**Kick-off: ball screw linear stage for training routers**

A regional education authority is tendering for bench routers for its technical colleges. We will offer the axis: a single-axis ball screw stage, sold without a motor, for 100 machines a year. Students will use it daily, flat or upright.

**Performance**
- 180 mm working stroke at up to 200 mm/s.
- 10 kg payload, plus 500 N of cutting force along the travel at the carriage face.
- Position within 0.1 mm over the stroke.

**Room and mass, without servo**
- At most 210 mm wide, 470 mm long and 80 mm high.
- At most 8.5 kg, so that one technician can lift it in.

**It must fit**
- The machine frame: slotted profile, M6, slots 45 mm apart, bolted from the open side. Some machines bolt it from behind instead.
- The colleges' 400 W servos: 60 mm flange, 50 mm pilot, four M5 on a 70 mm circle, shaft 14 x 30 mm, 1.27 N m at 3,000 rpm. The drive's torque limit can be set.
- The tool saddle, which has threaded lugs 10 mm wide under the carriage's left and right edges: M5, rows 180 mm apart, three per row at 60 mm pitch. Screws enter from the open side and must end flush.
- The controller: 24 V, one M8 four-pin lead for each end-of-travel signal. A broken wire must stop the axis.

**Abuse and surroundings**
- Neither a slow stall against either end nor a full-speed overrun with the drive cut may damage it.
- Dry wood, plastic and aluminium chips. The guides need shielding from chips thrown from the sides. The machine's enclosure keeps hands out.

**Upkeep**
The tender asks for wearing parts in catalogue sizes that more than one supplier sells, changed on site with hand tools.

**Cost and making**
Build cost is to stay under €800. We are a small milling and sheet-metal shop with one fitter. There is no money for dies, moulds or casting patterns.

The designer's answer:

**What the screw has to push**

Upright is the hard case. The payload and a carriage of about 1.6 kg weigh 11.6 x 9.81 = 114 N, and cutting adds 500 N, so the screw must push 614 N. The servo gives 1.27 N m at 3,000 rpm, and 200 mm/s at that speed is a lead of 4 mm. At 90% efficiency the torque is 614 x 0.004 / (2π x 0.9) = 0.43 N m, a third of what the servo has. A 10 mm lead would run slower but need 1.09 N m, with little left for friction and acceleration. I take a 16 mm screw with 4 mm lead.

The screw back-drives: the 114 N turn it with up to 114 x 0.004 / 2π = 0.07 N m, so an upright machine needs a brake of at least 0.1 N m. The colleges' servos aren't said to have one, and without it the carriage and its tool drop when the power goes off.

One newton metre pushes with about 1,400 N, which makes a stall the real load case. I set the drive's torque limit at 2.2 N m to protect the screw's thrust bearings. That gives 3.1 kN, and I size the thrust path for it.

For 0.1 mm over the stroke a C7 screw should do: its lead error is about 0.05 mm in 300 mm. A ground screw would be better, but it costs far more. The tender wants catalogue wearing parts, so the screw's ends are machined for BK12 and BF12 supports. The BK12 has a preloaded angular-contact pair and takes all the thrust. The BF12's bearing slides in its bore, so the screw can grow with heat.

**Getting a carriage over the supports**

The servo goes in line. Folded beside the 155 mm base, its 60 mm flange would make 215 mm, over the width limit.

The supports are 43 mm high and stand on a 12 mm floor, so their tops are at 55 mm. Size 15 guide blocks with their rails on the same floor would put the carriage at only 36 mm. I could pack it up with spacers, but those are more pieces to match in height. Instead the base has two ribs, 21 mm above the floor. The plate's underside is then at 57 mm, 2 mm over the supports, and its top at 65 mm.

The rails are 98 mm apart, with two blocks on each at 61 mm centres. The cutting force acts 28 mm above the screw: 500 x 28 / 61 / 2 = 115 N on each block, which is little for this size. Two blocks span 118 mm. With 190 mm between buffers and 4 mm of squash at each end they need 316 mm of rail, so the rails are 320 mm.

The saddle's rows, 180 mm apart, make the plate 190 mm wide. Its lugs must pass outside the side guards, and the right channel is wider because it holds the sensors. So the plate sits 8.5 mm right of the screw. Centred, it would drive the right lugs into the guard.

**A base without a pattern or a die**

A casting needs a pattern and an extrusion needs a die, and we have money for neither. The base is milled from 40 mm stretched 6061 plate. It is roughed, released overnight and finished bolted down, because most of the plate is cut away. Its volume is about 0.95 litre, so it weighs 2.6 kg. In steel it would weigh 7.5 kg and put the stage over its mass limit.

A shoulder 1.5 mm wide and 3 mm high runs along the left of each rail. The fitter pushes the rail against it and needs no indicator. The supports lie against dowel pins in the same way. Six M6 clearance holes suit the profile slots, six M6 threads under the ribs serve machines that bolt from behind, and two 6 mm dowel holes in the underside can locate the stage.

The carriage plate, nut bracket, motor bracket and stop block are also milled 6061. The guards and sensor flag are laser-cut 304 sheet, and the socket bracket is sawn from stock angle. None of them needs its own die or mould.

**Thrust from nut to plate**

The nut sits in a 28 H7 bore in its bracket, so its flange screws can be tightened on the bench. Two M6 screws hold the bracket to the plate, and two 6 mm dowels carry the thrust. About 2.9 mm of each dowel bears in the plate: 3,100 / (2 x 6 x 2.9) = 89 MPa, or twice that if one bears alone. Both are below the yield of 6061-T6. The right dowel enters a slot that is long across the stage, so an error in spacing cannot bind it.

Four M6 screws hold the fixed support. At about 9 kN of preload each and a friction of 0.15 they grip with 5.4 kN, against 3.1 kN.

**The ends of travel**

Slotted photo sensors trip 2 mm beyond the working stroke, and the buffers touch 3 mm after that. Stopping from 200 mm/s in 2 mm takes 0.2² / (2 x 0.002) = 10 m/s². The sensors conduct while the beam is clear, so a broken wire reads as a limit.

Polyurethane buffers work in pairs. The rear pair rides on the nut's flange, level with the screw, and meets the fixed support. The front pair stands on a low block on the floor. I could hang it on the floating support at screw height, but that has only two bolts in one row, and the push would act 25 mm above its foot. On the block it acts at 9 mm. The price is a push 16 mm below the screw: 3,100 x 16 / 61 / 2 = 407 N on each block, which the guides can take.

I estimate 3.7 J in a coasting overrun, nearly all in the rotating parts. A pair should stop it in about 3.3 mm and give 4 mm at a stall. At that squash the blocks are still wholly on their rails. Upright and without a brake, the weight would add up to 114 x 0.185 = 21 J, far more than the buffers are sized for, so the brake must stop the fall first.

**The servo end**

A double disc coupling with 10 and 14 mm bores joins screw and servo. The 40 mm motor bracket puts 14 mm of the servo's shaft into its hub. The bracket is centred on a mandrel in the fixed support's place and screwed tight. Then its dowel holes are drilled and reamed on into the base. The two stay a pair, and the bracket returns to its place after service.

**Leads, assembly and service**

No cable moves. Both sensor leads are bought ready-made and run along the right channel to M8 sockets at the rear.

Pins, rails, stop block, sensors and leads go in first. The screw, nut bracket and supports are built on the bench and lowered in as one unit. Then come the blocks, coupling and motor bracket. The plate is held while the bracket's two screws draw it onto the dowels, because pressing it down would load the ball screw. The guards go on last.

To change the screw, the plate, motor bracket and coupling come off and the supports are unbolted. The blocks slide off over the front end.

**Check against the brief**

- Stroke: met, 180 mm with both beams clear.
- Speed: met on paper, 200 mm/s at 3,000 rpm.
- Payload and cutting force: met for the screw's push, 0.43 N m of 1.27 upright. The guides' load from a tool that stands out from the plate is still to be checked.
- Position within 0.1 mm: to be tested, with the nut's play included.
- Size: met, 190 x 420 x 72 mm against 210 x 470 x 80, and the plate stays within the base's length at both ends of travel.
- Mass: met by estimate, about 7 kg against 8.5.
- Frame, servo and controller: met on a flat machine bolted from the open side (M6 holes 45 mm apart, 50 mm pilot, four M5 on 70 mm, two M8 sockets), missed on an upright one. The buyer must be asked whether frames bolted from behind can take M6 rows 98 mm apart, and the controller NPN signals. For upright use the stage must get its own spring-applied brake on the screw before release. Its torque for stopping as well as holding, its mounting, the longer screw end and its supply have to be worked out, within the 50 mm of length still free, the 8.5 kg and the €800. The model doesn't have this brake yet.
- Saddle: met, with heads 0.5 mm below the face. Their counterbores run out through the plate's edges in ways 8 mm wide. Closed, they would leave only 0.5 mm of wall there, and 0.2 mm at the chamfered top.
- Stall and coasting overrun: to be tested on the buffers, upright only with the brake fitted.
- Side chips: met. The guards cover the rails' full length and end 2 mm under the plate. Top and front stay open, so falling chips can reach the screw. The nut's wipers must be tried in them; if they fail, the screw needs a cover.
- Wearing parts: catalogue sizes, but the screw is cut to length and its ends are machined, which the buyer has still to accept; the change on site is to be tried.
- Daily use: life not shown. The hours must come from the buyer, then the lives of screw, bearings and guides be worked out.
- Cost: not costed. Parts and shop hours must be added up against the €800 before release. The C7 screw, the bought supports and the lack of special tooling serve it.

The main weak spot is a full-speed run-in with the drive still pushing. I estimate 9 kN, about three times what the thrust bearings may take. The limit signals must therefore be wired to cut the drive, and a wiring sheet, which isn't drawn up yet, must go with each stage and say so. It must also give the 2.2 N m to which the drive's torque limit must be set.

design.py (build123d, millimetres) builds the pieces and their assembly, and ends with product, the parts list, where each made piece names the folder of its shop programs. Its other words: bodies: what moves as one, the first standing still; joins: how the copies of a body hold; joints: a tree, each at 0 in the pose drawn; stops: copies that meet at the end of a range; couples: gears, screws, belts and cables; cables: drawn only; order: each copy with the way it comes from, and how far; show: about six seconds of the product at work; carries: the load of its use; yearly: how many are made in a year; spec: the ratings, loads, sizes and flows of such a product; tools: tool points with their payload; unit: two parts of one bought reducer or screw; tolerances: datums, sizes and fits that matter, by piece. Part 1 of 2:

FILE: design.py
"""Ball screw linear stage: a bare axis with 180 mm of working stroke at up to 200 mm/s, ready for a 60 mm servo."""
import math

from build123d import *

# x runs across from the screw, y along the travel from the front of the base, z up from its underside.

PITCH = {2: 0.4, 3: 0.5, 4: 0.7, 5: 0.8, 6: 1.0}
CLEAR = {2: 2.2, 3: 3.4, 4: 4.5, 5: 5.5, 6: 6.6}
CAP_HEAD = {3: (5.5, 2.5), 4: (7, 3), 5: (8.5, 4), 6: (10, 5)}  # ISO 4762: head, key
LOW_HEAD = {6: (4, 4)}  # DIN 7984: height, key
BUTTON_HEAD = {3: (5.7, 1.65, 2)}  # ISO 7380: head, height, key
SUNK_HEAD = {2: (4, 1.3)}  # DIN 7991, 90 degrees: head, key
RUN_ON = 3  # pitches of drilled hole under a blind thread
EDGE, SMALL_EDGE = 0.5, 0.3  # edge breaks and lead-ins
PRESS = 0.02  # oversize of the wipers, plugs and nipples inside bought units
LIP_GAP = 0.05  # between a wiper and what it wipes

# Base
BASE_LEFT, BASE_RIGHT, BASE_L, FLOOR = -70, 85, 380, 12
RAIL_X, RIB_W, RIB_TOP, RIB_L = 49, 17, 33, 330
DATUM_W, DATUM_H = 1.5, 3  # the shoulder along the left of each rib, against which its rail lies
RIB_TAIL_TOP = 27  # behind the rails the ribs run on lower, to steady the motor bracket
RECESS_D, RECESS_DEPTH = 10, 1
MOUNT_HOLES = [(x, 42 + 120 * k) for x in (-RAIL_X, RAIL_X) for k in range(3)]  # M6 from below
MOUNT_THREAD = 14
BOLT_HOLES = [(x, 58 + 120 * k) for x in (-22.5, 22.5) for k in range(3)]  # for M6 from above, on the slots of a 45 x 90 profile
BOLT_CBORE_D, BOLT_CBORE = 13, 6.5
HOST_DOWEL_D, HOST_DOWELS = 6, [(0, 88), (0, 268)]  # H7 holes in the underside, in line with the screw
DOWEL_D, DOWEL_L, DOWEL_IN, DOWEL_ROOM = 4, 12, 7, 6  # ISO 2338 4 m6 x 12 in blind H7 holes: depth in the base and in its mate
REAM_STOCK, DOWEL_RUN_ON = 0.1, 1  # the drilled hole is so much narrower and deeper than the reamed one
SLOT_PLAY, SLOT_RUN = 0.04, 1  # a slot for the second dowel of a pair: so much wider than it, within 0.02, and its straight length

# Size 15 profile rails
RAIL_W, RAIL_H, RAIL_L, RAIL_Y = 15, 12.5, 320, 5
RAIL_HALF = [(7.1, 0), (RAIL_W / 2, 0.4), (RAIL_W / 2, 5.4), (5.4, 7), (5.4, 8.2), (7.3, 10.9), (7.3, RAIL_H)]
RAIL_HOLES = [7 + 60 * k for k in range(6)]
RAIL_CBORE_D, RAIL_CBORE, RAIL_THREAD = 7.5, 5.3, 11
RIB_LEFTS = [x - RAIL_W / 2 - DATUM_W for x in (-RAIL_X, RAIL_X)]

# Size 15 narrow guide blocks; heights count from the rail's foot
BLOCK_W, BLOCK_H, BLOCK_LOW, BLOCK_HOLES, BLOCK_THREAD = 34, 24, 4.5, 26, 7
BLOCK_BODY_L, END_CAP_L, END_SEAL_L, BLOCK_GAP = 40, 6.5, 2, 0.25
BLOCK_YS = (133.5, 194.5)
SEAL_SCREW_X, SEAL_SCREW_Z, SEAL_THREAD, NIPPLE_Z, NIPPLE_SHANK = 14, 18, 4.5, 19.5, 3
SEAL_SCREW_L, SEAL_SINK = 12, (SUNK_HEAD[2][0] - CLEAR[2]) / 2  # the heads lie flush, so the two blocks on a rail stay clear of each other
GUIDE_BALL_D, GUIDE_RACE_R, GUIDE_BALLS, GUIDE_BALL_PITCH, GUIDE_SPACER_D, TURN_R = 2.78, 1.43, 13, 3.2, 2.2, 3
GUIDE_RACES = [(6.6, 12.9), (7.5, 9.4)]
BOTTOM_SEAL_W, BOTTOM_SEAL_T, TONGUE_W, TONGUE_L = 7, 1.6, 3, 2
BLOCK_ENDS = [Rotation(0, turn, 0) * Pos(0, 0, BLOCK_BODY_L / 2) for turn in (0, 180)]

# BF12 and BK12 support units
SUPPORT_W, SUPPORT_H, SHOULDER_H, CENTRE_H, BOSS_W, BOSS_CORNER = 60, 43, 32.5, 25, 35, 1.5
SUPPORT_BOLT_X, SUPPORT_CBORE_D, SUPPORT_CBORE, AXIAL_HOLE_DROP = 23, 10.8, 1.5, 18
AXIAL_HOLES = [(x, y) for x in (-SUPPORT_BOLT_X, SUPPORT_BOLT_X) for y in (0, -AXIAL_HOLE_DROP)]
AXIS_Z = FLOOR + CENTRE_H
FLOAT_Y, FLOAT_T, FLOAT_BORE = 8, 20, 26  # H7 seat of a 6000 bearing
FIXED_Y, FIXED_T, FIXED_BORE = 315, 25, 28  # H7 seat of two 7001 bearings
FIXED_BOLTS = (6, 19)
DATUM_PIN_YS = (FLOAT_Y + FLOAT_T / 2, FIXED_Y + 3, FIXED_Y + FIXED_T - 3)  # the supports' right sides lie against these dowels
BEARING_W = 8
CONTACT_R, CONTACT_BALL_D, CONTACT_BALLS = 10, 4.76, 10  # the balls of a 7001
SEAL_D, SEAL_W, SEAL_LIP_D, SEAL_LIP_T = 24, 4, 20, 1.5  # seat of a 16 x 24 x 4 shaft seal
SEAL_OVERSIZE = 0.2  # of its rubber rim in the H7 seat (DIN 3760)
LID_W, LID_T, LID_CORNER, LID_SPIGOT_D, LID_GAP, SEAT_DEPTH = 34, 5, 3, 27.95, 0.6, 17
LID_SCREWS = [(x, y) for x in (-13, 13) for y in (-13, 13)]
LID_CBORE_D, LID_CBORE, LID_THREAD = 6, 3, 7.5
LID_SPIGOT = SEAT_DEPTH - 2 * BEARING_W + LID_GAP  # the lid still bears on the outer rings of a pair that is 0.5 under width
COLLAR_D, COLLAR_BORE, COLLAR_L = 16, 12.02, 7
LOCKNUT_AF, LOCKNUT_D, LOCKNUT_T, LOCKNUT_PITCH = 19, 23, 8, 1  # M12 x 1
PAD_D, PAD_T, SET_SCREW_L = 3, 1.5, 4
SET_SCREW_WAY = Location((0, 0, LOCKNUT_T / 2), (0, 0, 45)) * Rotation(0, 90, 0)  # out through a corner of the locknut
FIXED_REAR = FIXED_Y + FIXED_T
PAIR_Y = FIXED_REAR - SEAT_DEPTH + BEARING_W  # where the two bearings meet
LID_Y = FIXED_REAR + LID_GAP + LID_T
LOCKNUT_Y = PAIR_Y + BEARING_W + COLLAR_L

# Ball screw 1604 with BF12 and BK12 ends
SCREW_D, LEAD, SCREW_Y = 16, 4, 15
TRACK_R, TRACK_GROOVE_R, NUT_BALL_D = 8.3, 1.25, 2.38
FRONT_JOURNAL_D, FRONT_JOURNAL_L = 10, 11
CENTRE_HOLE = [(0, 4), (1, 3.5), (1, 1.8), (2.1, 0)]  # DIN 332 A2 in both ends: radius, depth
CLIP_GROOVE_D, CLIP_GROOVE_W, CLIP_T = 9.6, 1.1, 1  # DIN 471 10 x 1
JOURNAL_D, JOURNAL_L, JOURNAL_THREAD, STUB_D, STUB_L = 12, 39, 14, 10, 15  # the standard BK12 shaft end
TRACK_END = PAIR_Y - BEARING_W - COLLAR_L - SCREW_Y
SCREW_L = TRACK_END + JOURNAL_L + STUB_L

# Travel to each side of the middle
STROKE = 180  # the working stroke, with both beams clear
TRIP = STROKE / 2 + 2  # the flag cuts a beam; from 200 mm/s the drive then stops within 2
END = TRIP + 3  # the buffers touch; at a stall they give 4, and the blocks are still wholly on their rails

# Flanged ball nut (DIN 69051 form B) and its bracket
NUT_D, NUT_PLAY, NUT_L, NUT_BORE = 28, 0.03, 40, 17.2
FLANGE_D, FLANGE_AF, FLANGE_T, FLANGE_PCD = 48, 40, 10, 38
FLANGE_HOLES = [(FLANGE_PCD / 2 * math.cos(math.radians(a)), FLANGE_PCD / 2 * math.sin(math.radians(a))) for a in (45, 135, 225, 315, 0, 180)]
FLANGE_SCREWS, FLANGE_BUFFERS = FLANGE_HOLES[:4], FLANGE_HOLES[4:]
WIPER_D, WIPER_W, DEFLECTOR_D, NUT_BALLS = 22, 3, 10, 21
CROSSING, CROSSING_LIFT = 22, 1.3  # half the angle over which the balls cross the crest, and their rise
NUT_PORT = Rotation(0, 0, 22.5) * Location((FLANGE_D / 2, 0, NUT_L - FLANGE_T / 2), (0, 90, 0))
PORT_THREAD, ELBOW_W, ELBOW_H, ELBOW_SHANK, ELBOW_REACH, ELBOW_HEAD_D = 6.5, 9, 12.5, 5, 14, 6.5  # M6 port and DIN 71412 C nipple
CIRCUITS = [Location((0, 0, LEAD * (2.5 + k * 4 / 3)), (0, 0, 120 * k)) for k in range(3)]
BRACKET_W, BRACKET_T, BRACKET_DROP, BRACKET_CORNER = 62, NUT_L - FLANGE_T, 19, 1  # 1 clear of the blocks on each side, flush with the nut's nose
KEEL_W, KEEL_ROOT_W, KEEL_DROP, KEEL_R = 34, 44, 23, 10  # deeper in the middle, where it meets the front buffers
HEEL_W, HEEL_L = 6, 9  # a heel on each side of the flange lengthens the face under the plate
BRACKET_BORE = NUT_D  # H7 pilot of the nut, its centre within 0.02 of its height under the top
BRACKET_SCREW_X, BRACKET_Y, BRACKET_SCREW_L, BRACKET_THREAD = 25, 180, 16, 14
THRUST_DOWEL_X, THRUST_DOWEL_Y = 17, 171  # two dowels take the thrust into the plate
THRUST_DOWEL_D, THRUST_DOWEL_L, THRUST_DOWEL_IN, THRUST_DOWEL_ROOM = 6, 10, 6, 4.5  # ISO 2338 6 m6 x 10: depth in the bracket and in the plate
FLANGE_Y, FLANGE_THREAD = 190, 12
NUT_Y = FLANGE_Y + FLANGE_T - NUT_L

# Carriage plate; its own y counts from its middle
PLATE_W, PLATE_L, PLATE_T, PLATE_X, PLATE_Y = 190, 138, 8, 8.5, 171
PLATE_Z = RIB_TOP + BLOCK_H
NOTCH_LEFT, NOTCH_RIGHT, NOTCH_DEPTH, NOTCH_R = -52, 61, 10, 4.5
BLOCK_SCREWS = [(x + i * BLOCK_HOLES / 2, y - PLATE_Y + j * BLOCK_HOLES / 2) for x in (-RAIL_X, RAIL_X) for i in (-1, 1) for y in BLOCK_YS for j in (-1, 1)]
BLOCK_CBORE_D, BLOCK_CBORE = 8, 4.2
BRACKET_SCREWS = [(x, BRACKET_Y - PLATE_Y) for x in (-BRACKET_SCREW_X, BRACKET_SCREW_X)]
SPARE_HOLES = [(x, y - 17) for x, y in BRACKET_SCREWS]
BRACKET_CBORE_D, BRACKET_CBORE = 11, 4.2  # for low heads, which leave 3.8 of plate under them
PLATE_DOWELS = [(x, THRUST_DOWEL_Y - PLATE_Y) for x in (-THRUST_DOWEL_X, THRUST_DOWEL_X)]
LOAD_HOLES = [(PLATE_X + x, y) for x in (-90, 90) for y in (-60, 0, 60)]
LOAD_CBORE_D, LOAD_CBORE = 9, 5.5
LOAD_WAY_W, LOAD_WAYS = 8, [(PLATE_X + x, y) for x in (-PLATE_W / 2, PLATE_W / 2) for y in (-60, 0, 60)]  # the counterbores run out through the plate's edges
SIDE_HOLES = [(-77, -47.5), (-77, -11), (69, -40), (69, 27)]  # M5
FLAG_SCREW_X, FLAG_SCREW_YS = 78, (-10, 10)
RELIEF_W, RELIEF_L, RELIEF_DEPTH, RELIEF_R = 40, 14, 1, 4.5  # over the nut's flange
RELIEF_Y = FLANGE_Y + FLANGE_T / 2 - PLATE_Y

# Motor bracket for a 60 mm servo flange: pilot 50 H7, four M5 on PCD 70
MOTOR_W, MOTOR_H, MOTOR_T, MOTOR_CORNER = 100, 72, 40, 3
MOTOR_LIFT = 0.5  # its foot stays clear of the face that the base is bolted to
CHAMBER_D, CHAMBER_DEPTH, PILOT_D = 60, 30, 50
MOTOR_PCD, MOTOR_THREAD = 70, 12
MOTOR_HOLES = [(i * MOTOR_PCD / 2 / math.sqrt(2), j * MOTOR_PCD / 2 / math.sqrt(2)) for i in (-1, 1) for j in (-1, 1)]
KEY_HOLE_D, KEY_HOLE_X, KEY_HOLE_DEPTH = 14, 12.5, 16
END_SCREWS = [(side * x, z) for side in (-1, 1) for x, z in ((45, 21), (40, FLOOR / 2))]  # x, z of the M4 screws into the base's end
END_DOWELS = [(side * 30, FLOOR / 2) for side in (-1, 1)]
REAMER_WAY_D, REAMER_WAY = 4.5, MOTOR_T - DOWEL_ROOM  # from the motor's face to each dowel hole, for reaming it with the base
END_CBORE_D, END_CBORE, END_THREAD = 8, 10, 12

# Double disc coupling, bores 10 and 14
COUPLING_D, HUB_L, DISC_GAP, SPACER_L, COUPLING_Y, MOTOR_SHAFT_D = 39, 15.5, 3, 11, 356, 14
COUPLING_L = 2 * (HUB_L + DISC_GAP) + SPACER_L
DISC_T, DISC_BORE, DISC_BOLT_R, DISC_THREAD = 0.6, 17, 14, 5
SPACER_FACES = [Rotation(180, 0, 0), Pos(0, 0, SPACER_L)]
CLAMP_X, CLAMP_Z, CLAMP_SEAT, SLIT = 13, 4.5, 5, 1
CLAMP_SCREW = Location((CLAMP_X, CLAMP_SEAT, CLAMP_Z), (-90, 0, 0))

# Guards
GUARD_T, GUARD_LOW, GUARD_H, LEFT_GUARD_L, RIGHT_GUARD_L, GUARD_CORNER = 1.5, 2, 53, 340, 325, 1
GUARD_SCREW_YS, GUARD_SCREW_Z, GUARD_THREAD = [25 + 95 * k for k in range(4)], 6.5, 8

# End buffers of solid polyurethane: a pair stops a coasting overrun from 200 mm/s (3.7 J) in 3.3 mm at 2.4 kN, with no metal meeting.
# The rear pair rides on the nut's flange, level with the screw, and meets the fixed support; the front pair meets the nut bracket
BUFFER_D, BUFFER_L, BUFFER_DISC_T, BUFFER_STUD_L, BUFFER_EDGE_R = 15, 20, 2, 15, 1
FRONT_BUFFER_XS, FRONT_BUFFER_H = (-8.5, 8.5), 9

# Stop block: it carries the front buffers, and squares the floating support, which lies against it
STOP_W, STOP_H, STOP_SCREW_XS, STOP_DOWEL_XS = 58, 16, (-22, 22), (-14.5, 14.5)
STOP_CBORE_D, STOP_CBORE = 11, 6.5
STOP_REAR = FLANGE_Y - BRACKET_T - END - BUFFER_L
STOP_T = STOP_REAR - FLOAT_Y - FLOAT_T
STOP_Y = STOP_REAR - STOP_T / 2

# Limit sensors, flag and sockets in the right channel
SHEET_T, BEND_R = 1, 1
SENSOR_X = 68
FLAG_L, FLAG_DROP, FLAG_FOOT = 32, 37.5, 16
FLAG_X = SENSOR_X - SHEET_T / 2
SENSOR_YS = [PLATE_Y + s * (TRIP + FLAG_L / 2) for s in (-1, 1)]
SENSOR_W, SENSOR_T, SENSOR_H, SENSOR_SLOT = 13.4, 6, 12, 6
SENSOR_TAB_W, SENSOR_TAB_L, SENSOR_TAB, SENSOR_HOLES = 16, 11, 3, [(-4, -7), (4, -7)]
SENSOR_SCREW_L, WASHER_D, WASHER_T, SPRING_WASHER_D, SPRING_WASHER_T = 10, 7, 0.5, 5.9, 0.7  # M3, with captive washers
HEADER_W, HEADER_L, PLUG_W, PLUG_H, PLUG_L, PLUG_KEY = 9, 4, 7.5, 3.2, 8, 0.8  # four ways at 1.5 pitch, keyed by two cut corners
SENSOR_SCREWS = [(SENSOR_X + u, y + v) for y in SENSOR_YS for u, v in SENSOR_HOLES]
CABLE_D, CLIP_WALL, CLIP_W, CLIP_REACH = 2.7, 1, 7, 7.5
CABLE_Z = CABLE_D / 2 + CLIP_WALL
BYPASS_X = 81  # where the front lead passes the rear sensor
FRONT_LEAD_CLIPS = [(BYPASS_X - CLIP_REACH, 96, 1), (BYPASS_X, 235, -1), (BYPASS_X, 307, -1)]  # x, y of the loop, and the side of the screw
REAR_LEAD_CLIPS = [(SENSOR_X, 298, 1)]
CLIPS = FRONT_LEAD_CLIPS + REAR_LEAD_CLIPS
CLIP_SCREWS = [(x + side * CLIP_REACH, y) for x, y, side in CLIPS]
PANEL_X, PANEL_Y, PANEL_W = 71.5, 370, 25
PANEL_FOOT, PANEL_H, PANEL_T = 40, 20, 4  # stock aluminium angle
PANEL_HOLE_XS, PANEL_FOOT_HOLES = (6.5, -6.5), (20, 32)
SOCKET_D, SOCKET_HOLE, SOCKET_PITCH, SOCKET_L, SOCKET_TAIL = 8, 8.2, 1, 13, 10  # M8 x 1, IEC 61076-2-104
PANEL_NUT_AF, PANEL_NUT_T = 10, 2.5
SOCKET_Z = PANEL_T + PANEL_NUT_AF / 2 + 0.1  # a flat of each socket's hexagon lies along the foot, which keeps it from turning
PANEL_SCREWS = [(PANEL_X, PANEL_Y - y) for y in PANEL_FOOT_HOLES]  # between the two leads, where a driver reaches them

# Holes in the base's floor and ribs
RAIL_SCREWS = [(x, RAIL_Y + y) for x in (-RAIL_X, RAIL_X) for y in RAIL_HOLES]
SUPPORT_SCREWS = [(x, y) for y in (FLOAT_Y + FLOAT_T / 2, *(FIXED_REAR - z for z in FIXED_BOLTS)) for x in (-SUPPORT_BOLT_X, SUPPORT_BOLT_X)]
DATUM_PINS = [((SUPPORT_W + DOWEL_D) / 2, y) for y in DATUM_PIN_YS]
STOP_DOWELS = [(x, STOP_Y) for x in STOP_DOWEL_XS]
STOP_SCREWS = [(x, STOP_Y) for x in STOP_SCREW_XS]
FLOOR_THREADS = {6: SUPPORT_SCREWS + STOP_SCREWS, 4: CLIP_SCREWS + PANEL_SCREWS, 3: SENSOR_SCREWS}
RECESS_AT = (-SUPPORT_W / 2, FLOAT_Y)

UP = (Align.CENTER, Align.CENTER, Align.MIN)
DOWN = (Align.CENTER, Align.CENTER, Align.MAX)


def both_sides(half):
    """A symmetric outline, anticlockwise, from its right half."""
    return [*half, *((-x, *rest) for x, *rest in reversed(half))]


# Outlines round the screw's axis
SUPPORT_OUTLINE = both_sides([(x, z - CENTRE_H) for x, z in [
    (SUPPORT_W / 2 - EDGE, 0), (SUPPORT_W / 2, EDGE), (SUPPORT_W / 2, SHOULDER_H - EDGE), (SUPPORT_W / 2 - EDGE, SHOULDER_H),
    (BOSS_W / 2, SHOULDER_H), (BOSS_W / 2, SUPPORT_H - BOSS_CORNER), (BOSS_W / 2 - BOSS_CORNER, SUPPORT_H)]])
BRACKET_OUTLINE = both_sides([
    (KEEL_W / 2, -KEEL_DROP), (KEEL_ROOT_W / 2, -BRACKET_DROP, KEEL_R), (BRACKET_W / 2 - BRACKET_CORNER, -BRACKET_DROP),
    (BRACKET_W / 2, BRACKET_CORNER - BRACKET_DROP), (BRACKET_W / 2, PLATE_Z - AXIS_Z)])
MOTOR_OUTLINE = both_sides([(MOTOR_W / 2, MOTOR_LIFT - AXIS_Z), (MOTOR_W / 2, MOTOR_H - AXIS_Z - MOTOR_CORNER), (MOTOR_W / 2 - MOTOR_CORNER, MOTOR_H - AXIS_Z)])
PLATE_OUTLINE = [
    (PLATE_X - PLATE_W / 2, -PLATE_L / 2), (PLATE_X + PLATE_W / 2, -PLATE_L / 2), (PLATE_X + PLATE_W / 2, PLATE_L / 2), (NOTCH_RIGHT, PLATE_L / 2),
    (NOTCH_RIGHT, PLATE_L / 2 - NOTCH_DEPTH, NOTCH_R), (NOTCH_LEFT, PLATE_L / 2 - NOTCH_DEPTH, NOTCH_R), (NOTCH_LEFT, PLATE_L / 2), (PLATE_X - PLATE_W / 2, PLATE_L / 2)]


# Hole features: each goes down from the current locations
def drilled(d, depth, lead_in=0):
    Cylinder(d / 2, depth, align=DOWN, mode=Mode.SUBTRACT)
    if lead_in:
        Cone(d / 2, d / 2 + lead_in, lead_in, align=DOWN, mode=Mode.SUBTRACT)


def tapped(m, depth):
    drilled(m - PITCH[m], depth + RUN_ON * PITCH[m])
    drilled(m, depth)


def counterbored(m, through, d, depth):
    drilled(CLEAR[m], through)
    drilled(d, depth)


def dowel_hole(depth, d=DOWEL_D):
    drilled(d - REAM_STOCK, depth + DOWEL_RUN_ON)
    drilled(d, depth, EDGE)


def dowel_slot(depth, d=DOWEL_D):
    """A blind slot along X, with a lead-in: its dowel bears in Y only."""
    with BuildPart() as slot:
        with BuildSketch():
            SlotCenterToCenter(SLOT_RUN, d + SLOT_PLAY)
        extrude(amount=-depth)
        with BuildSketch():
            SlotCenterToCenter(SLOT_RUN, d + SLOT_PLAY + 2 * EDGE)
        extrude(amount=-EDGE, taper=45)
    add(slot.part, mode=Mode.SUBTRACT)


def end_edges(part, axis=Axis.Z):
    """The edges of a part's two end faces."""
    faces = part.faces().sort_by(axis)
    return faces[0].edges() + faces[-1].edges()


def half_section(points):
    """A sketch of (radius, z) points, to be revolved about Z."""
    with BuildSketch(Plane.XZ) as section:
        Polygon(*points, align=None)
    return section.sketch


def ring(outside, bore, length, edge=0):
    with BuildPart() as part:
        with BuildSketch():
            Circle(outside / 2)
            Circle(bore / 2, mode=Mode.SUBTRACT)
        extrude(amount=length)
        if edge:
            chamfer(end_edges(part), edge)
    return part.part


def hexagon(across_flats, z):
    with BuildSketch(Plane.XY.offset(z)) as section:
        RegularPolygon(across_flats / 2, 6, major_radius=False)
    return section.sketch


def facing_front(y, x=0, z=AXIS_Z):
    """A place whose own Z points to the front, with its own Y up."""
    return Location((x, y, z), (90, 0, 0))


def facing_rear(y, x=0, z=AXIS_Z):
    return Location((x, y, z), (-90, 0, 0))


LEFT_GUARD_SCREWS = [Location((BASE_LEFT, y, GUARD_SCREW_Z), (0, -90, 0)) for y in GUARD_SCREW_YS]
RIGHT_GUARD_SCREWS = [Location((BASE_RIGHT, y, GUARD_SCREW_Z), (0, 90, 0)) for y in GUARD_SCREW_YS]


# Made pieces
def make_base():
    with BuildPart() as base:
        with Locations((BASE_LEFT, 0, 0)):
            Box(BASE_RIGHT - BASE_LEFT, BASE_L, FLOOR, align=Align.MIN)
        with Locations([(x, 0, 0) for x in RIB_LEFTS]):
            Box(RIB_W, BASE_L, RIB_TOP, align=Align.MIN)
        chamfer(base.edges().filter_by(Axis.Y).group_by(Axis.Z)[-1].sort_by(Axis.X)[1::2], SMALL_EDGE)
        with Locations([(x, RAIL_Y, RIB_TOP) for x in RIB_LEFTS]):
            Box(DATUM_W, BASE_L - RAIL_Y, DATUM_H, align=Align.MIN)
        chamfer(base.edges().filter_by(Axis.Y).group_by(Axis.Z)[-1], SMALL_EDGE)
        with Locations((BASE_LEFT, RIB_L, RIB_TAIL_TOP)):
            Box(BASE_RIGHT - BASE_LEFT, BASE_L - RIB_L, RIB_TOP, align=Align.MIN, mode=Mode.SUBTRACT)
        with Locations([(x, y, RIB_TOP) for x, y in RAIL_SCREWS]):
            tapped(4, RAIL_THREAD)
        for m, holes in FLOOR_THREADS.items():
            with Locations([(x, y, FLOOR) for x, y in holes]):
                drilled(m, FLOOR)
        with Locations([(x, y, FLOOR) for x, y in STOP_DOWELS + DATUM_PINS]):
            dowel_hole(DOWEL_IN)
        with Locations([(x, y, FLOOR) for x, y in BOLT_HOLES]):
            counterbored(6, FLOOR, BOLT_CBORE_D, BOLT_CBORE)
        with Locations((*RECESS_AT, FLOOR)):
            drilled(RECESS_D, RECESS_DEPTH)
        with Locations([Location((x, y, 0), (180, 0, 0)) for x, y in MOUNT_HOLES]):
            tapped(6, MOUNT_THREAD)
        with Locations([Location((x, y, 0), (180, 0, 0)) for x, y in HOST_DOWELS]):
            dowel_hole(DOWEL_IN, HOST_DOWEL_D)
        with Locations(LEFT_GUARD_SCREWS + RIGHT_GUARD_SCREWS):
            tapped(3, GUARD_THREAD)
        with Locations([facing_rear(BASE_L, x, z) for x, z in END_SCREWS]):
            tapped(4, END_THREAD)
        with Locations([facing_rear(BASE_L, x, z) for x, z in END_DOWELS]):
            dowel_hole(DOWEL_IN)
    return base.part


def make_carriage_plate():
    with BuildPart() as plate:
        with BuildSketch() as outline:
            Polygon(*[p[:2] for p in PLATE_OUTLINE], align=None)
            fillet(outline.vertices().group_by(Axis.Y)[1], NOTCH_R)
        extrude(amount=PLATE_T)
        chamfer(end_edges(plate), SMALL_EDGE)
        with BuildSketch():
            with Locations((0, RELIEF_Y)):
                RectangleRounded(RELIEF_W, RELIEF_L, RELIEF_R)
        extrude(amount=RELIEF_DEPTH, mode=Mode.SUBTRACT)
        left, right = (Location((x, y, 0), (180, 0, 0)) for x, y in PLATE_DOWELS)
        with Locations(left):
            dowel_hole(THRUST_DOWEL_ROOM, THRUST_DOWEL_D)
        with Locations(right):
            dowel_slot(THRUST_DOWEL_ROOM, THRUST_DOWEL_D)
        with Locations((0, 0, PLATE_T)):
            with Locations(BLOCK_SCREWS):
                counterbored(4, PLATE_T, BLOCK_CBORE_D, BLOCK_CBORE)
            with Locations(BRACKET_SCREWS + SPARE_HOLES):
                counterbored(6, PLATE_T, BRACKET_CBORE_D, BRACKET_CBORE)
            with Locations(LOAD_HOLES):
                counterbored(5, PLATE_T, LOAD_CBORE_D, LOAD_CBORE)
            with Locations(LOAD_WAYS):
                Box(LOAD_CBORE_D, LOAD_WAY_W, LOAD_CBORE, align=DOWN, mode=Mode.SUBTRACT)
            with Locations(SIDE_HOLES):
                drilled(5, PLATE_T)
            with Locations([(FLAG_SCREW_X, y) for y in FLAG_SCREW_YS]):
                drilled(4, PLATE_T)
    return plate.part


def make_nut_bracket():
    top = PLATE_Z - AXIS_Z
    with BuildPart() as bracket:
        with BuildSketch(Plane.XY.offset(-HEEL_L)) as outline:
            Polygon(*[p[:2] for p in BRACKET_OUTLINE], align=None)
            fillet(outline.vertices().group_by(Axis.Y)[1].sort_by(Axis.X)[1:3], KEEL_R)
        extrude(amount=HEEL_L + BRACKET_T)
        chamfer(end_edges(bracket), EDGE)
        with BuildSketch():
            Rectangle(BRACKET_W, 2 * KEEL_DROP)
            with GridLocations(BRACKET_W - HEEL_W, 0, 2, 1):
                Rectangle(HEEL_W, top, align=(Align.CENTER, Align.MIN), mode=Mode.SUBTRACT)
        extrude(amount=HEEL_L, dir=(0, 0, -1), mode=Mode.SUBTRACT)
        with Locations(Rotation(180, 0, 0)):
            drilled(BRACKET_BORE, BRACKET_T, EDGE)
            with Locations(FLANGE_HOLES):
                tapped(5, FLANGE_THREAD)
        chamfer(bracket.faces().sort_by(Axis.Z)[-1].inner_wires().edges(), SMALL_EDGE)
        with Locations([Location((x, top, FLANGE_Y - BRACKET_Y), (-90, 0, 0)) for x, _ in BRACKET_SCREWS]):
            tapped(6, BRACKET_THREAD)
        with Locations([Location((x, top, FLANGE_Y - THRUST_DOWEL_Y), (-90, 0, 0)) for x, _ in PLATE_DOWELS]):
            dowel_hole(THRUST_DOWEL_IN, THRUST_DOWEL_D)
    return bracket.part


def make_stop_block():
    with BuildPart() as block:
        Box(STOP_W, STOP_T, STOP_H, align=UP)
        chamfer(end_edges(block), EDGE)
        with Locations([(x, 0, STOP_H) for x in STOP_SCREW_XS]):
            counterbored(6, STOP_H, STOP_CBORE_D, STOP_CBORE)
        left, right = (Location((x, 0, 0), (180, 0, 0)) for x in STOP_DOWEL_XS)
        with Locations(left):
            dowel_hole(DOWEL_ROOM)
        with Locations(right):
            dowel_slot(DOWEL_ROOM)
        with Locations([facing_rear(STOP_T / 2, x, FRONT_BUFFER_H) for x in FRONT_BUFFER_XS]):
            drilled(5, STOP_T)
    return block.part


def make_motor_bracket():
    with BuildPart() as bracket:
        with BuildSketch():
            Polygon(*MOTOR_OUTLINE, align=None)
            Circle(PILOT_D / 2, mode=Mode.SUBTRACT)
        extrude(amount=MOTOR_T)
        with Locations((0, 0, MOTOR_T)):
            drilled(CHAMBER_D, CHAMBER_DEPTH)
        chamfer(end_edges(bracket), EDGE)
        with Locations([Location((x, y, 0), (180, 0, 0)) for x, y in MOTOR_HOLES]):
            tapped(5, MOTOR_THREAD)
        with Locations([Location((x, z - AXIS_Z, 0), (180, 0, 0)) for x, z in END_SCREWS]):
            counterbored(4, MOTOR_T, END_CBORE_D, END_CBORE)
        with Locations([(x, z - AXIS_Z, MOTOR_T) for x, z in END_DOWELS]):
            dowel_hole(DOWEL_ROOM)
        with Locations([Location((x, z - AXIS_Z, 0), (180, 0, 0)) for x, z in END_DOWELS]):
            drilled(REAMER_WAY_D, REAMER_WAY)
        with Locations([Location((x, MOTOR_H - AXIS_Z, MOTOR_T / 2), (-90, 0, 0)) for x in (-KEY_HOLE_X, KEY_HOLE_X)]):
            drilled(KEY_HOLE_D, KEY_HOLE_DEPTH)  # a key reaches the coupling's clamp screw here
    return bracket.part


def guard(length):
    with BuildPart() as sheet:
        with BuildSketch():
            RectangleRounded(length, GUARD_H, GUARD_CORNER, align=Align.MIN)
            with Locations([(y, GUARD_SCREW_Z - GUARD_LOW) for y in GUARD_SCREW_YS]):
                Circle(CLEAR[3] / 2, mode=Mode.SUBTRACT)
        extrude(amount=GUARD_T)
    return sheet.part


def make_left_guard():
    return guard(LEFT_GUARD_L)


def make_right_guard():
    return guard(RIGHT_GUARD_L)


def angle_section(foot, leg, wall, radius=0):
    """An angle with its heel on the Y axis: the foot runs along X, the leg up Z."""
    with BuildSketch(Plane.XZ) as section:
        Polygon((0, 0), (foot, 0), (foot, wall), (wall, wall), (wall, leg), (0, leg), align=None)
        if radius:
            fillet(section.vertices().sort_by_distance((wall, wall, 0))[0], radius)
            fillet(section.vertices().sort_by_distance((0, 0, 0))[0], radius + wall)
    return section.sketch


def make_sensor_flag():
    with BuildPart() as flag:
        extrude(angle_section(FLAG_FOOT, FLAG_DROP, SHEET_T, BEND_R), FLAG_L / 2, both=True)
        with Locations([(FLAG_SCREW_X - FLAG_X, y, SHEET_T) for y in FLAG_SCREW_YS]):
            drilled(CLEAR[4], SHEET_T)
    return flag.part


def make_socket_bracket():
    with BuildPart() as bracket:
        extrude(angle_section(PANEL_FOOT, PANEL_H, PANEL_T), PANEL_W / 2, both=True)
        with Locations([(x, 0, PANEL_T) for x in PANEL_FOOT_HOLES]):
            drilled(CLEAR[4], PANEL_T)
        with Locations([Location((PANEL_T, y, SOCKET_Z), (0, 90, 0)) for y in PANEL_HOLE_XS]):
            drilled(SOCKET_HOLE, PANEL_T)
    return bracket.part


# Bought buffers: the cushion is cast onto the disc of its stud
def make_buffer_stud():
    with BuildPart() as stud:
        Cylinder(5 / 2, BUFFER_STUD_L, align=DOWN)
        chamfer(stud.edges().sort_by(Axis.Z)[0], EDGE)
        Cylinder(BUFFER_D / 2, BUFFER_DISC_T, align=UP)
    return stud.part


def make_buffer_cushion():
    with BuildPart() as cushion:
        Cylinder(BUFFER_D / 2, BUFFER_L - BUFFER_DISC_T, align=UP)
        fillet(cushion.edges().sort_by(Axis.Z)[-1], BUFFER_EDGE_R)
    return cushion.part


# Bought guides: their own Z runs along the rail, their own Y is up
RACES = both_sides(GUIDE_RACES)
LOOPS = both_sides([(x + TURN_R, y) for x, y in GUIDE_RACES])
RETURNS = both_sides([(x + 2 * TURN_R, y) for x, y in GUIDE_RACES])
SEAL_SCREWS = both_sides([(SEAL_SCREW_X, SEAL_SCREW_Z)])
BOTTOM_SEALS = both_sides([(RAIL_W / 2 + LIP_GAP + BOTTOM_SEAL_W / 2, BLOCK_LOW + BOTTOM_SEAL_T / 2)])
BLOCK_TAPS = [(i * BLOCK_HOLES / 2, j * BLOCK_HOLES / 2) for i in (-1, 1) for j in (-1, 1)]


def make_rail():
    with BuildPart() as rail:
        with BuildSketch():
            Polygon(*both_sides(RAIL_HALF), align=None)
        extrude(amount=-RAIL_L)
        chamfer(end_edges(rail), SMALL_EDGE)
        with Locations(RACES):
            drilled(2 * GUIDE_RACE_R, RAIL_L)
        with Locations([Location((0, RAIL_H, -y), (-90, 0, 0)) for y in RAIL_HOLES]):
            counterbored(4, RAIL_H, RAIL_CBORE_D, RAIL_CBORE)
    return rail.part


def block_section(inset, gap):
    """The saddle over the rail: inset from the steel body's outside, and gap from the rail."""
    with BuildSketch() as section:
        Polygon(*both_sides([(BLOCK_W / 2 - inset, BLOCK_LOW), (BLOCK_W / 2 - inset, BLOCK_H - inset)]), align=None)
        chamfer(section.vertices(), 2 * EDGE)
        Polygon(*both_sides([(x + gap, y + gap * (y == RAIL_H)) for x, y in RAIL_HALF]), align=None, mode=Mode.SUBTRACT)
    return section.sketch


def make_guide_block():
    with BuildPart() as block:
        extrude(block_section(0, BLOCK_GAP), BLOCK_BODY_L / 2, dir=(0, 0, 1), both=True)
        with BuildSketch():
            with Locations(RACES + RETURNS):
                Circle(GUIDE_RACE_R)
            with Locations(BOTTOM_SEALS):
                Rectangle(BOTTOM_SEAL_W, BOTTOM_SEAL_T)
            with Locations((0, BLOCK_H)):
                Rectangle(RAIL_W, 2 * SMALL_EDGE)
        extrude(amount=BLOCK_BODY_L / 2, both=True, mode=Mode.SUBTRACT)
        with Locations([Location((x, BLOCK_H, z), (-90, 0, 0)) for x, z in BLOCK_TAPS]):
            drilled(4, BLOCK_THREAD)
        with Locations([end * Pos(x, y) for end in BLOCK_ENDS for x, y in SEAL_SCREWS]):
            drilled(2, SEAL_THREAD)
    return block.part


def block_end_plate(inset, gap, length, sink=0):
    with BuildPart() as plate:
        extrude(block_section(inset, gap), length, dir=(0, 0, 1))
        with Locations([(x, y, length) for x, y in SEAL_SCREWS]):
            drilled(CLEAR[2], length, sink)
        with Locations((0, NIPPLE_Z, length)):
            drilled(NIPPLE_SHANK, length)
    return plate.part


def make_block_end_cap():
    with BuildPart() as cap:
        add(block_end_plate(SMALL_EDGE, BLOCK_GAP, END_CAP_L))
        with Locations(LOOPS):
            Torus(TURN_R, GUIDE_RACE_R + LIP_GAP, rotation=(90, 0, 90), mode=Mode.SUBTRACT)
        with Locations(BOTTOM_SEALS):
            Box(TONGUE_W, BOTTOM_SEAL_T / 2, TONGUE_L, align=(Align.CENTER, Align.MIN, Align.MIN), mode=Mode.SUBTRACT)
    return cap.part


def make_block_end_seal():
    return block_end_plate(EDGE, LIP_GAP, END_SEAL_L, SEAL_SINK)


def make_block_bottom_seal():
    with BuildPart() as seal:
        Box(BOTTOM_SEAL_W, BOTTOM_SEAL_T, BLOCK_BODY_L)
        Box(TONGUE_W, BOTTOM_SEAL_T / 2, BLOCK_BODY_L + 2 * TONGUE_L, align=(Align.CENTER, Align.MIN, Align.CENTER))
    return seal.part


def make_block_ball_row():
    with BuildPart() as row:
        Cylinder(GUIDE_SPACER_D / 2, (GUIDE_BALLS - 1) * GUIDE_BALL_PITCH)
        with Locations([(0, 0, (k - (GUIDE_BALLS - 1) / 2) * GUIDE_BALL_PITCH) for k in range(GUIDE_BALLS)]):
            Sphere(GUIDE_BALL_D / 2)
    return row.part


def make_grease_nipple():
    shank = (NIPPLE_SHANK + PRESS) / 2
    with BuildPart() as nipple:
        revolve(half_section([(0, -4), (shank, -4), (shank, 0), (3, 0), (3, 1.2), (1.6, 1.6), (1.6, 3), (0, 3)]), Axis.Z)
        with Locations((0, 0, 3.6)):
            Sphere(2.2)
        with Locations((0, 0, 6)):
            drilled(1.2, 1)
    return nipple.part


# Bought ball screw: its own Z runs along the shaft to the rear
def track_turn():
    """One turn of the ball track, from the X axis up."""
    with BuildPart() as turn:
        with BuildLine():
            Helix(LEAD, LEAD, TRACK_R)
        with BuildSketch(Plane.XZ):
            with Locations((TRACK_R, 0)):
                Circle(TRACK_GROOVE_R)
        sweep(is_frenet=True)
    return turn.part


def make_ball_screw():
    front, groove, body, journal, stub = (d / 2 for d in (FRONT_JOURNAL_D, CLIP_GROOVE_D, SCREW_D, JOURNAL_D, STUB_D))
    clip, step = FRONT_JOURNAL_L - BEARING_W, TRACK_END + JOURNAL_L
    first = (NUT_Y - SCREW_Y) % LEAD + 2 * LEAD
    with BuildPart() as screw:
        revolve(half_section([
            *CENTRE_HOLE, (front - EDGE, 0), (front, EDGE), (front, clip - CLIP_GROOVE_W), (groove, clip - CLIP_GROOVE_W),
            (groove, clip), (front, clip), (front, FRONT_JOURNAL_L), (body, FRONT_JOURNAL_L), (body, TRACK_END), (journal, TRACK_END),
            (journal, step - EDGE), (journal - EDGE, step), (stub, step), (stub, SCREW_L - EDGE), (stub - EDGE, SCREW_L),
            *((r, SCREW_L - depth) for r, depth in reversed(CENTRE_HOLE))]), Axis.Z)
        for start in (0, 1):
            with Locations([(0, 0, first + k * LEAD) for k in range(start, math.ceil((TRACK_END + TRACK_GROOVE_R - first) / LEAD), 2)]):
                add(track_turn(), mode=Mode.SUBTRACT, clean=False)
    return screw.part


def make_ball_nut():
    with BuildPart() as nut:
        add(ring(NUT_D - NUT_PLAY, NUT_BORE, NUT_L - FLANGE_T))
        chamfer(nut.edges().group_by(Axis.Z)[0].sort_by(SortBy.RADIUS)[-1], EDGE)
        with BuildSketch(Plane.XY.offset(NUT_L - FLANGE_T)):
            Circle(FLANGE_D / 2)
            Rectangle(FLANGE_D + 1, FLANGE_AF, mode=Mode.INTERSECT)
            Circle(NUT_BORE / 2, mode=Mode.SUBTRACT)
            with Locations(FLANGE_HOLES):
                Circle(CLEAR[5] / 2, mode=Mode.SUBTRACT)
        extrude(amount=FLANGE_T)
        with Locations((0, 0, WIPER_W), (0, 0, NUT_L)):
            drilled(WIPER_D, WIPER_W)
        for k in range(NUT_L // LEAD):
            with Locations((0, 0, k * LEAD)):
                add(track_turn(), mode=Mode.SUBTRACT, clean=False)
        with Locations([circuit * Location((NUT_D / 2 + 1, 0, 0), (0, 90, 0)) for circuit in CIRCUITS]):
            drilled(DEFLECTOR_D, NUT_D / 2)
        with Locations(NUT_PORT):
            drilled(6, PORT_THREAD)
            drilled(1.5, FLANGE_D / 2 - 6)
    return nut.part


def make_nut_nipple():
    """An elbow nipple whose head points to the rear, where a grease gun reaches it behind the plate."""
    with BuildPart() as nipple:
        Cylinder(3, ELBOW_SHANK, align=DOWN)
        Box(ELBOW_W, ELBOW_W, ELBOW_H, align=UP)
        chamfer(nipple.edges().group_by(Axis.Z)[-1], 2 * EDGE)
        with Locations(Location((-ELBOW_REACH, 0, ELBOW_H - ELBOW_W / 2), (0, -90, 0))):
            Cylinder(2.3, ELBOW_REACH, align=DOWN)
            Cone(ELBOW_HEAD_D / 2, 2.4, 3.5, align=DOWN)
            drilled(2, 1)
    return nipple.part


def make_nut_deflector():
    with BuildPart() as plug:
        Cylinder((DEFLECTOR_D + PRESS) / 2, NUT_D / 2, rotation=(0, 90, 0), align=UP)
        Cylinder(NUT_D / 2 - 0.2, 2 * DEFLECTOR_D, rotation=(0, 0, 180), mode=Mode.INTERSECT)
        Cylinder(TRACK_R + TRACK_GROOVE_R + 0.2, 2 * DEFLECTOR_D, rotation=(0, 0, 180), mode=Mode.SUBTRACT)
        Box(2 * (TRACK_R + CROSSING_LIFT + TRACK_GROOVE_R), 2 * DEFLECTOR_D, NUT_BALL_D + 1, rotation=(-35, 0, 0), mode=Mode.SUBTRACT)
    return plug.part


def make_nut_ball_chain():
    """One circuit: nearly a turn in the track, then back over the crest under the deflector."""
    def point(angle, lift, back):
        r, a = TRACK_R + lift, math.radians(angle)
        return r * math.cos(a), r * math.sin(a), LEAD * (angle / 360 - 0.5 - back)
    loaded = [point(a, 0, 0) for a in range(CROSSING, 360 - CROSSING, 2)]
    over = [point(360 - CROSSING + 2 * k, CROSSING_LIFT * math.sin(math.pi * k / CROSSING), (1 - math.cos(math.pi * k / CROSSING)) / 2) for k in range(CROSSING)]
    path = Wire.make_polygon(loaded + over)
    centres = [path @ (k / NUT_BALLS) for k in range(NUT_BALLS)]
    with BuildPart() as chain:
        with Locations([Plane(b, z_dir=c - a) for a, b, c in zip(centres[-1:] + centres, centres, centres[1:] + centres)]):
            Sphere(NUT_BALL_D / 2)
        with Locations([Plane((a + b) / 2, z_dir=b - a) for a, b in zip(centres, centres[1:] + centres)]):
            Cylinder(NUT_BALL_D / 3, NUT_BALL_D / 2.5)
    return chain.part


def make_nut_wiper():
    return ring(WIPER_D + PRESS, SCREW_D + 2 * LIP_GAP, WIPER_W)


# Bought support units
def support_block(thickness, bore, bolts):
    """The stepped block of both supports, with its through bore, bolt holes and axial holes."""
    with BuildPart() as block:
        with BuildSketch():
            Polygon(*SUPPORT_OUTLINE, align=None)
            Circle(bore / 2, mode=Mode.SUBTRACT)
        extrude(amount=thickness)
        chamfer(end_edges(block), EDGE)
        with Locations([Location((x, SHOULDER_H - CENTRE_H, z), (-90, 0, 0)) for x in (-SUPPORT_BOLT_X, SUPPORT_BOLT_X) for z in bolts]):
            counterbored(6, SHOULDER_H, SUPPORT_CBORE_D, SUPPORT_CBORE)
        with Locations([(x, y, thickness) for x, y in AXIAL_HOLES]):
            drilled(CLEAR[5], thickness)
    return block.part


def make_floating_housing():
    return support_block(FLOAT_T, FLOAT_BORE, [FLOAT_T / 2])


def make_fixed_housing():
    with BuildPart() as housing:
        add(support_block(FIXED_T, SEAL_LIP_D, FIXED_BOLTS))
        with Locations(Rotation(180, 0, 0)):
            drilled(FIXED_BORE, SEAT_DEPTH, EDGE)
            with Locations((0, 0, -SEAT_DEPTH)):
                drilled(SEAL_D, FIXED_T - SEAT_DEPTH - SEAL_LIP_T, SMALL_EDGE)
            with Locations(LID_SCREWS):
                tapped(3, LID_THREAD)
    return housing.part


def make_bearing_lid():
    with BuildPart() as lid:
        with BuildSketch():
            RectangleRounded(LID_W, LID_W, LID_CORNER)
        extrude(amount=LID_T)
        Cylinder(LID_SPIGOT_D / 2, LID_T + LID_SPIGOT, align=UP)
        with Locations((0, 0, LID_T + LID_SPIGOT)):
            drilled(SEAL_LIP_D, LID_T + LID_SPIGOT)
            drilled(SEAL_D, LID_T + LID_SPIGOT - SEAL_LIP_T)
        chamfer(end_edges(lid), SMALL_EDGE)
        with Locations([Location((x, y, 0), (180, 0, 0)) for x, y in LID_SCREWS]):
            counterbored(3, LID_T, LID_CBORE_D, LID_CBORE)
    return lid.part


def make_collar():
    return ring(COLLAR_D, COLLAR_BORE, COLLAR_L, SMALL_EDGE)


def make_locknut():
    with BuildPart() as nut:
        add(ring(LOCKNUT_D, JOURNAL_D, LOCKNUT_T))
        chamfer(end_edges(nut).sort_by(SortBy.RADIUS)[-2:], EDGE)
        chamfer(end_edges(nut).sort_by(SortBy.RADIUS)[:2], SMALL_EDGE)
        Box(LOCKNUT_AF, LOCKNUT_AF, LOCKNUT_T, align=UP, mode=Mode.INTERSECT)
        with Locations(SET_SCREW_WAY * Pos(0, 0, LOCKNUT_D / 2)):
            drilled(4, LOCKNUT_D / 2)
    return nut.part


def make_locking_pad():
    with BuildPart() as pad:
        Cylinder(PAD_D / 2, PAD_T, align=UP)
    return pad.part


# Their bearings and seals; a 7001 has its back at z = 0
def raceway():
    with Locations((0, 0, BEARING_W / 2)):
        Torus(CONTACT_R, CONTACT_BALL_D / 2 + 0.02, mode=Mode.SUBTRACT)


def make_fixed_bearing_outer():
    with BuildPart() as outer:
        add(ring(FIXED_BORE, 23, BEARING_W, SMALL_EDGE))
        with Locations((0, 0, BEARING_W)):
            drilled(24.4, BEARING_W / 2)
        raceway()
    return outer.part


def make_fixed_bearing_inner():
    with BuildPart() as inner:
        add(ring(17, JOURNAL_D, BEARING_W, SMALL_EDGE))
        raceway()
    return inner.part


def make_fixed_bearing_cage():
    with BuildPart() as cage:
        with Locations((0, 0, BEARING_W / 2 - 1.5)):
            add(ring(2 * CONTACT_R + 1, 2 * CONTACT_R - 1, 3))
        with Locations((0, 0, BEARING_W / 2)), PolarLocations(CONTACT_R, CONTACT_BALLS):
            Sphere(CONTACT_BALL_D / 2)
    return cage.part


def make_floating_bearing_outer():
    with BuildPart() as outer:
        add(ring(FLOAT_BORE, 15.2, BEARING_W))
        with Locations((0, 0, SMALL_EDGE), (0, 0, BEARING_W)):
            drilled(21.5, SMALL_EDGE)
    return outer.part


def make_floating_bearing_inner():
    return ring(15.1, FRONT_JOURNAL_D, BEARING_W)


def make_shaft_seal():
    lip, rim = COLLAR_D / 2, (SEAL_D + SEAL_OVERSIZE) / 2  # the lip as it lies stretched on the collar
    with BuildPart() as seal:
        revolve(half_section([(lip + 0.5, 0), (rim, 0), (rim, SEAL_W), (rim - 1, SEAL_W), (rim - 1, 1.2), (lip + 1.5, 1.2), (lip + 1.2, 3.5), (lip, 3.2), (lip, 2.4)]), Axis.Z)
    return seal.part


def make_circlip():
    with BuildPart() as clip:
        with BuildSketch():
            with Locations((0, -0.4)):
                Circle(6.2)
            with Locations((0, 6.3)):
                RectangleRounded(7, 3.6, 1.4)
                Rectangle(1, 5, mode=Mode.SUBTRACT)
                with GridLocations(4, 0, 2, 1):
                    Circle(0.75, mode=Mode.SUBTRACT)
            Circle(CLIP_GROOVE_D / 2, mode=Mode.SUBTRACT)
        extrude(amount=CLIP_T)
    return clip.part


# Bought coupling: each disc pack is bolted to its hub at 45 and 225 degrees and to the spacer at 135 and 315
def disc_bolts(start):
    return [Rotation(0, 0, start + a) * Pos(DISC_BOLT_R, 0) for a in (0, 180)]


def disc_seat(threads_at, heads_at):
    with Locations(disc_bolts(threads_at)):
        drilled(3, DISC_THREAD)
    with Locations(disc_bolts(heads_at)):
        drilled(7, 2.5)


def coupling_hub(bore):
    with BuildPart() as hub:
        add(ring(COUPLING_D, bore, HUB_L, EDGE))
        Box(COUPLING_D, SLIT, 2 * CLAMP_Z, align=(Align.MIN, Align.CENTER, Align.MIN), mode=Mode.SUBTRACT)
        with Locations((0, 0, 2 * CLAMP_Z)):
            Box(COUPLING_D, COUPLING_D + 1, SLIT, align=(Align.MIN, Align.CENTER, Align.MIN), mode=Mode.SUBTRACT)
        with Locations(CLAMP_SCREW):
            Cylinder(3.75, COUPLING_D, align=UP, mode=Mode.SUBTRACT)
            drilled(CLEAR[4], CLAMP_SEAT)
            drilled(4, COUPLING_D)
        with Locations((0, 0, HUB_L)):
            disc_seat(45, 135)
    return hub.part


def make_screw_hub():
    return coupling_hub(STUB_D)


def make_input_hub():
    return coupling_hub(MOTOR_SHAFT_D)


def make_coupling_spacer():
    with BuildPart() as spacer:
        add(ring(COUPLING_D, DISC_BORE, SPACER_L, EDGE))
        with Locations(SPACER_FACES):
            disc_seat(45, 135)
    return spacer.part

def make_disc_pack():
    washer = (DISC_GAP - DISC_T) / 2
    with BuildPart() as pack:
        with Locations((0, 0, washer)):
            add(ring(COUPLING_D - 2, DISC_BORE, DISC_T))
        with Locations(disc_bolts(45) + [Pos(0, 0, washer + DISC_T) * at for at in disc_bolts(135)]):
            Cylinder(3.5, washer, align=UP)
        with Locations((0, 0, DISC_GAP)), Locations(disc_bolts(45) + disc_bolts(135)):
            drilled(3.1, DISC_GAP)
    return pack.part


# Bought electrics
def plug_section(oversize=0):
    """The keyed outline of a sensor's plug, on the sensor's rear face."""
    with BuildSketch(Plane.XZ.offset(-SENSOR_T / 2)) as section:
        with Locations((0, CABLE_Z)):
            Rectangle(PLUG_W + oversize, PLUG_H + oversize)
        chamfer(section.vertices().group_by(Axis.Y)[-1], PLUG_KEY)
    return section.sketch


def make_limit_sensor():
    with BuildPart() as sensor:
        Box(SENSOR_W, SENSOR_T, SENSOR_H, align=UP)
        with Locations((0, 0, SENSOR_H)):
            Box(SENSOR_SLOT, SENSOR_T, SENSOR_SLOT, align=DOWN, mode=Mode.SUBTRACT)
        chamfer(sensor.edges().filter_by(Axis.Y).group_by(Axis.Z)[-1], EDGE)
        Box(SENSOR_TAB_W, SENSOR_TAB_L, SENSOR_TAB, align=(Align.CENTER, Align.MAX, Align.MIN))
        with Locations([(x, y, SENSOR_TAB) for x, y in SENSOR_HOLES]):
            drilled(3.2, SENSOR_TAB)
        Box(HEADER_W, SENSOR_T / 2 + HEADER_L, 2 * CABLE_Z, align=(Align.CENTER, Align.MIN, Align.MIN))
        extrude(plug_section(), HEADER_L, dir=(0, 1, 0), mode=Mode.SUBTRACT)
    return sensor.part


def make_sensor_plug():
    with BuildPart() as plug:
        extrude(plug_section(PRESS), PLUG_L, dir=(0, 1, 0))
        chamfer(plug.faces().sort_by(Axis.Y)[0].edges(), SMALL_EDGE)
    return plug.part


def make_cable_clip():
    """A strap that is wrapped round the lead; the screw draws its two ends together."""
    with BuildPart() as clip:
        with BuildSketch(Plane.XZ):
            with Locations((-CLIP_REACH, 0)):
                Rectangle(CLIP_REACH + CLIP_W / 2, 2 * CLIP_WALL, align=Align.MIN)
            with Locations((-CLIP_REACH, CABLE_Z)):
                Circle(CABLE_Z)
                Circle(CABLE_D / 2, mode=Mode.SUBTRACT)
        extrude(amount=CLIP_W / 2, both=True)
        with Locations((0, 0, 2 * CLIP_WALL)):
            drilled(CLEAR[4], 2 * CLIP_WALL)
    return clip.part


def make_sensor_socket():
    with BuildPart() as socket:
        Cylinder(SOCKET_D / 2, SOCKET_L, align=UP)
        chamfer(socket.edges().sort_by(Axis.Z)[-1], EDGE)
        Cylinder(3.5, SOCKET_TAIL, align=DOWN)
        extrude(hexagon(PANEL_NUT_AF, 0), -3)
        with Locations((0, 0, SOCKET_L)):
            drilled(5.8, 6)
        with Locations([(x, y, SOCKET_L - 6) for x, y in both_sides([(1.7, -0.5), (1.1, 1.4)])]):
            Cylinder(0.5, 5, align=UP)  # the uneven pins key the plug
    return socket.part


def make_panel_nut():
    with BuildPart() as nut:
        extrude(hexagon(PANEL_NUT_AF, 0), PANEL_NUT_T)
        Hole(SOCKET_D / 2)
    return nut.part


# Standard fasteners
def make_cap_screw(m, length, low=False):
    head, key = CAP_HEAD[m]
    height, key = LOW_HEAD[m] if low else (m, key)
    with BuildPart() as screw:
        Cylinder(m / 2, length, align=DOWN)
        Cylinder(head / 2, height, align=UP)
        chamfer(end_edges(screw), m / 10)
        extrude(hexagon(key, height), -0.55 * height, mode=Mode.SUBTRACT)
    return screw.part


def make_sensor_screw():
    with BuildPart() as screw:
        Cylinder(WASHER_D / 2, WASHER_T, align=UP)
        Cylinder(SPRING_WASHER_D / 2, WASHER_T + SPRING_WASHER_T, align=UP)
        with Locations((0, 0, WASHER_T + SPRING_WASHER_T)):
            add(make_cap_screw(3, SENSOR_SCREW_L))
    return screw.part


def make_button_screw(m, length):
    head, height, key = BUTTON_HEAD[m]
    with BuildPart() as screw:
        Cylinder(head / 2, height, align=UP)
        fillet(screw.edges().sort_by(Axis.Z)[-1], 0.85 * height)
        Cylinder(m / 2, length, align=DOWN)
        extrude(hexagon(key, height), -0.6 * height, mode=Mode.SUBTRACT)
    return screw.part


def make_countersunk_screw(m, length):
    head, key = SUNK_HEAD[m]
    with BuildPart() as screw:
        Cylinder(m / 2, length, align=DOWN)
        chamfer(screw.edges().sort_by(Axis.Z)[0], m / 10)
        Cone(m / 2, head / 2, (head - m) / 2, align=DOWN)
        extrude(hexagon(key, 0), -0.4 * m, mode=Mode.SUBTRACT)
    return screw.part


def make_set_screw():
    with BuildPart() as screw:
        Cylinder(2, SET_SCREW_L, align=DOWN)
        chamfer(screw.edges().sort_by(Axis.Z)[0], EDGE)
        extrude(hexagon(2, 0), -1.6, mode=Mode.SUBTRACT)
    return screw.part


def make_dowel(d=DOWEL_D, length=DOWEL_L):
    with BuildPart() as dowel:
        Cylinder(d / 2, length, align=UP)
        chamfer(end_edges(dowel), d / 10)
    return dowel.part


# Places
RAILS = [facing_front(RAIL_Y, x, RIB_TOP) for x in (-RAIL_X, RAIL_X)]
BLOCKS = [facing_front(y, x, RIB_TOP) * Rotation(0, turn, 0) for x in (-RAIL_X, RAIL_X) for y, turn in zip(BLOCK_YS, (0, 180))]
CAPS = [block * end for block in BLOCKS for end in BLOCK_ENDS]
SEAL_FACE = END_CAP_L + END_SEAL_L
PLATE_TOP = Pos(0, PLATE_Y, PLATE_Z + PLATE_T)
NUT = facing_rear(NUT_Y)
PAIR = [facing_front(PAIR_Y), facing_rear(PAIR_Y)]
FLOATING_BEARING_Y = SCREW_Y + FRONT_JOURNAL_L - BEARING_W
LOCKNUT = facing_rear(LOCKNUT_Y) * Rotation(0, 0, -135)
HUBS = [facing_rear(COUPLING_Y) * Rotation(0, 0, 180), facing_front(COUPLING_Y + COUPLING_L)]
DISC_BOLTS = [
    *(hub * Pos(0, 0, HUB_L + (DISC_GAP + DISC_T) / 2) * at for hub in HUBS for at in disc_bolts(45)),
    *(hub * Pos(0, 0, HUB_L + (DISC_GAP - DISC_T) / 2) * at * Rotation(180, 0, 0) for hub in HUBS for at in disc_bolts(135))]
SOCKETS = [facing_rear(PANEL_Y - PANEL_T, PANEL_X + x, FLOOR + SOCKET_Z) for x in PANEL_HOLE_XS]
SENSORS = [Pos(SENSOR_X, y, FLOOR) for y in SENSOR_YS]
BUFFERS = [*(facing_rear(STOP_REAR, x, FLOOR + FRONT_BUFFER_H) for x in FRONT_BUFFER_XS), *(NUT * Pos(x, y, NUT_L) for x, y in FLANGE_BUFFERS)]

if __name__ == "__main__":
    rail, guide_block, end_cap, end_seal = make_rail(), make_guide_block(), make_block_end_cap(), make_block_end_seal()
    bottom_seal, ball_row, nipple = make_block_bottom_seal(), make_block_ball_row(), make_grease_nipple()
    deflector, nut_chain, wiper = make_nut_deflector(), make_nut_ball_chain(), make_nut_wiper()
    outer_ring, inner_ring, cage = make_fixed_bearing_outer(), make_fixed_bearing_inner(), make_fixed_bearing_cage()
    collar, shaft_seal, disc_pack, dowel = make_collar(), make_shaft_seal(), make_disc_pack(), make_dowel()
    buffer_stud, buffer_cushion, thrust_dowel = make_buffer_stud(), make_buffer_cushion(), make_dowel(THRUST_DOWEL_D, THRUST_DOWEL_L)
    sensor, plug, cable_clip, socket, panel_nut = make_limit_sensor(), make_sensor_plug(), make_cable_clip(), make_sensor_socket(), make_panel_nut()
    cap = {size: make_cap_screw(*size) for size in [(3, 6), (3, 8), (4, 8), (4, 10), (4, 12), (4, 16), (4, 40), (5, 20), (6, 20), (6, 40)]}
    guard_screw, bracket_screw, sensor_screw = make_button_screw(3, 8), make_cap_screw(6, BRACKET_SCREW_L, low=True), make_sensor_screw()
    seal_screw = make_countersunk_screw(2, SEAL_SCREW_L)
    assembly = Compound(children=[
        Location() * make_base(),  # Base-1
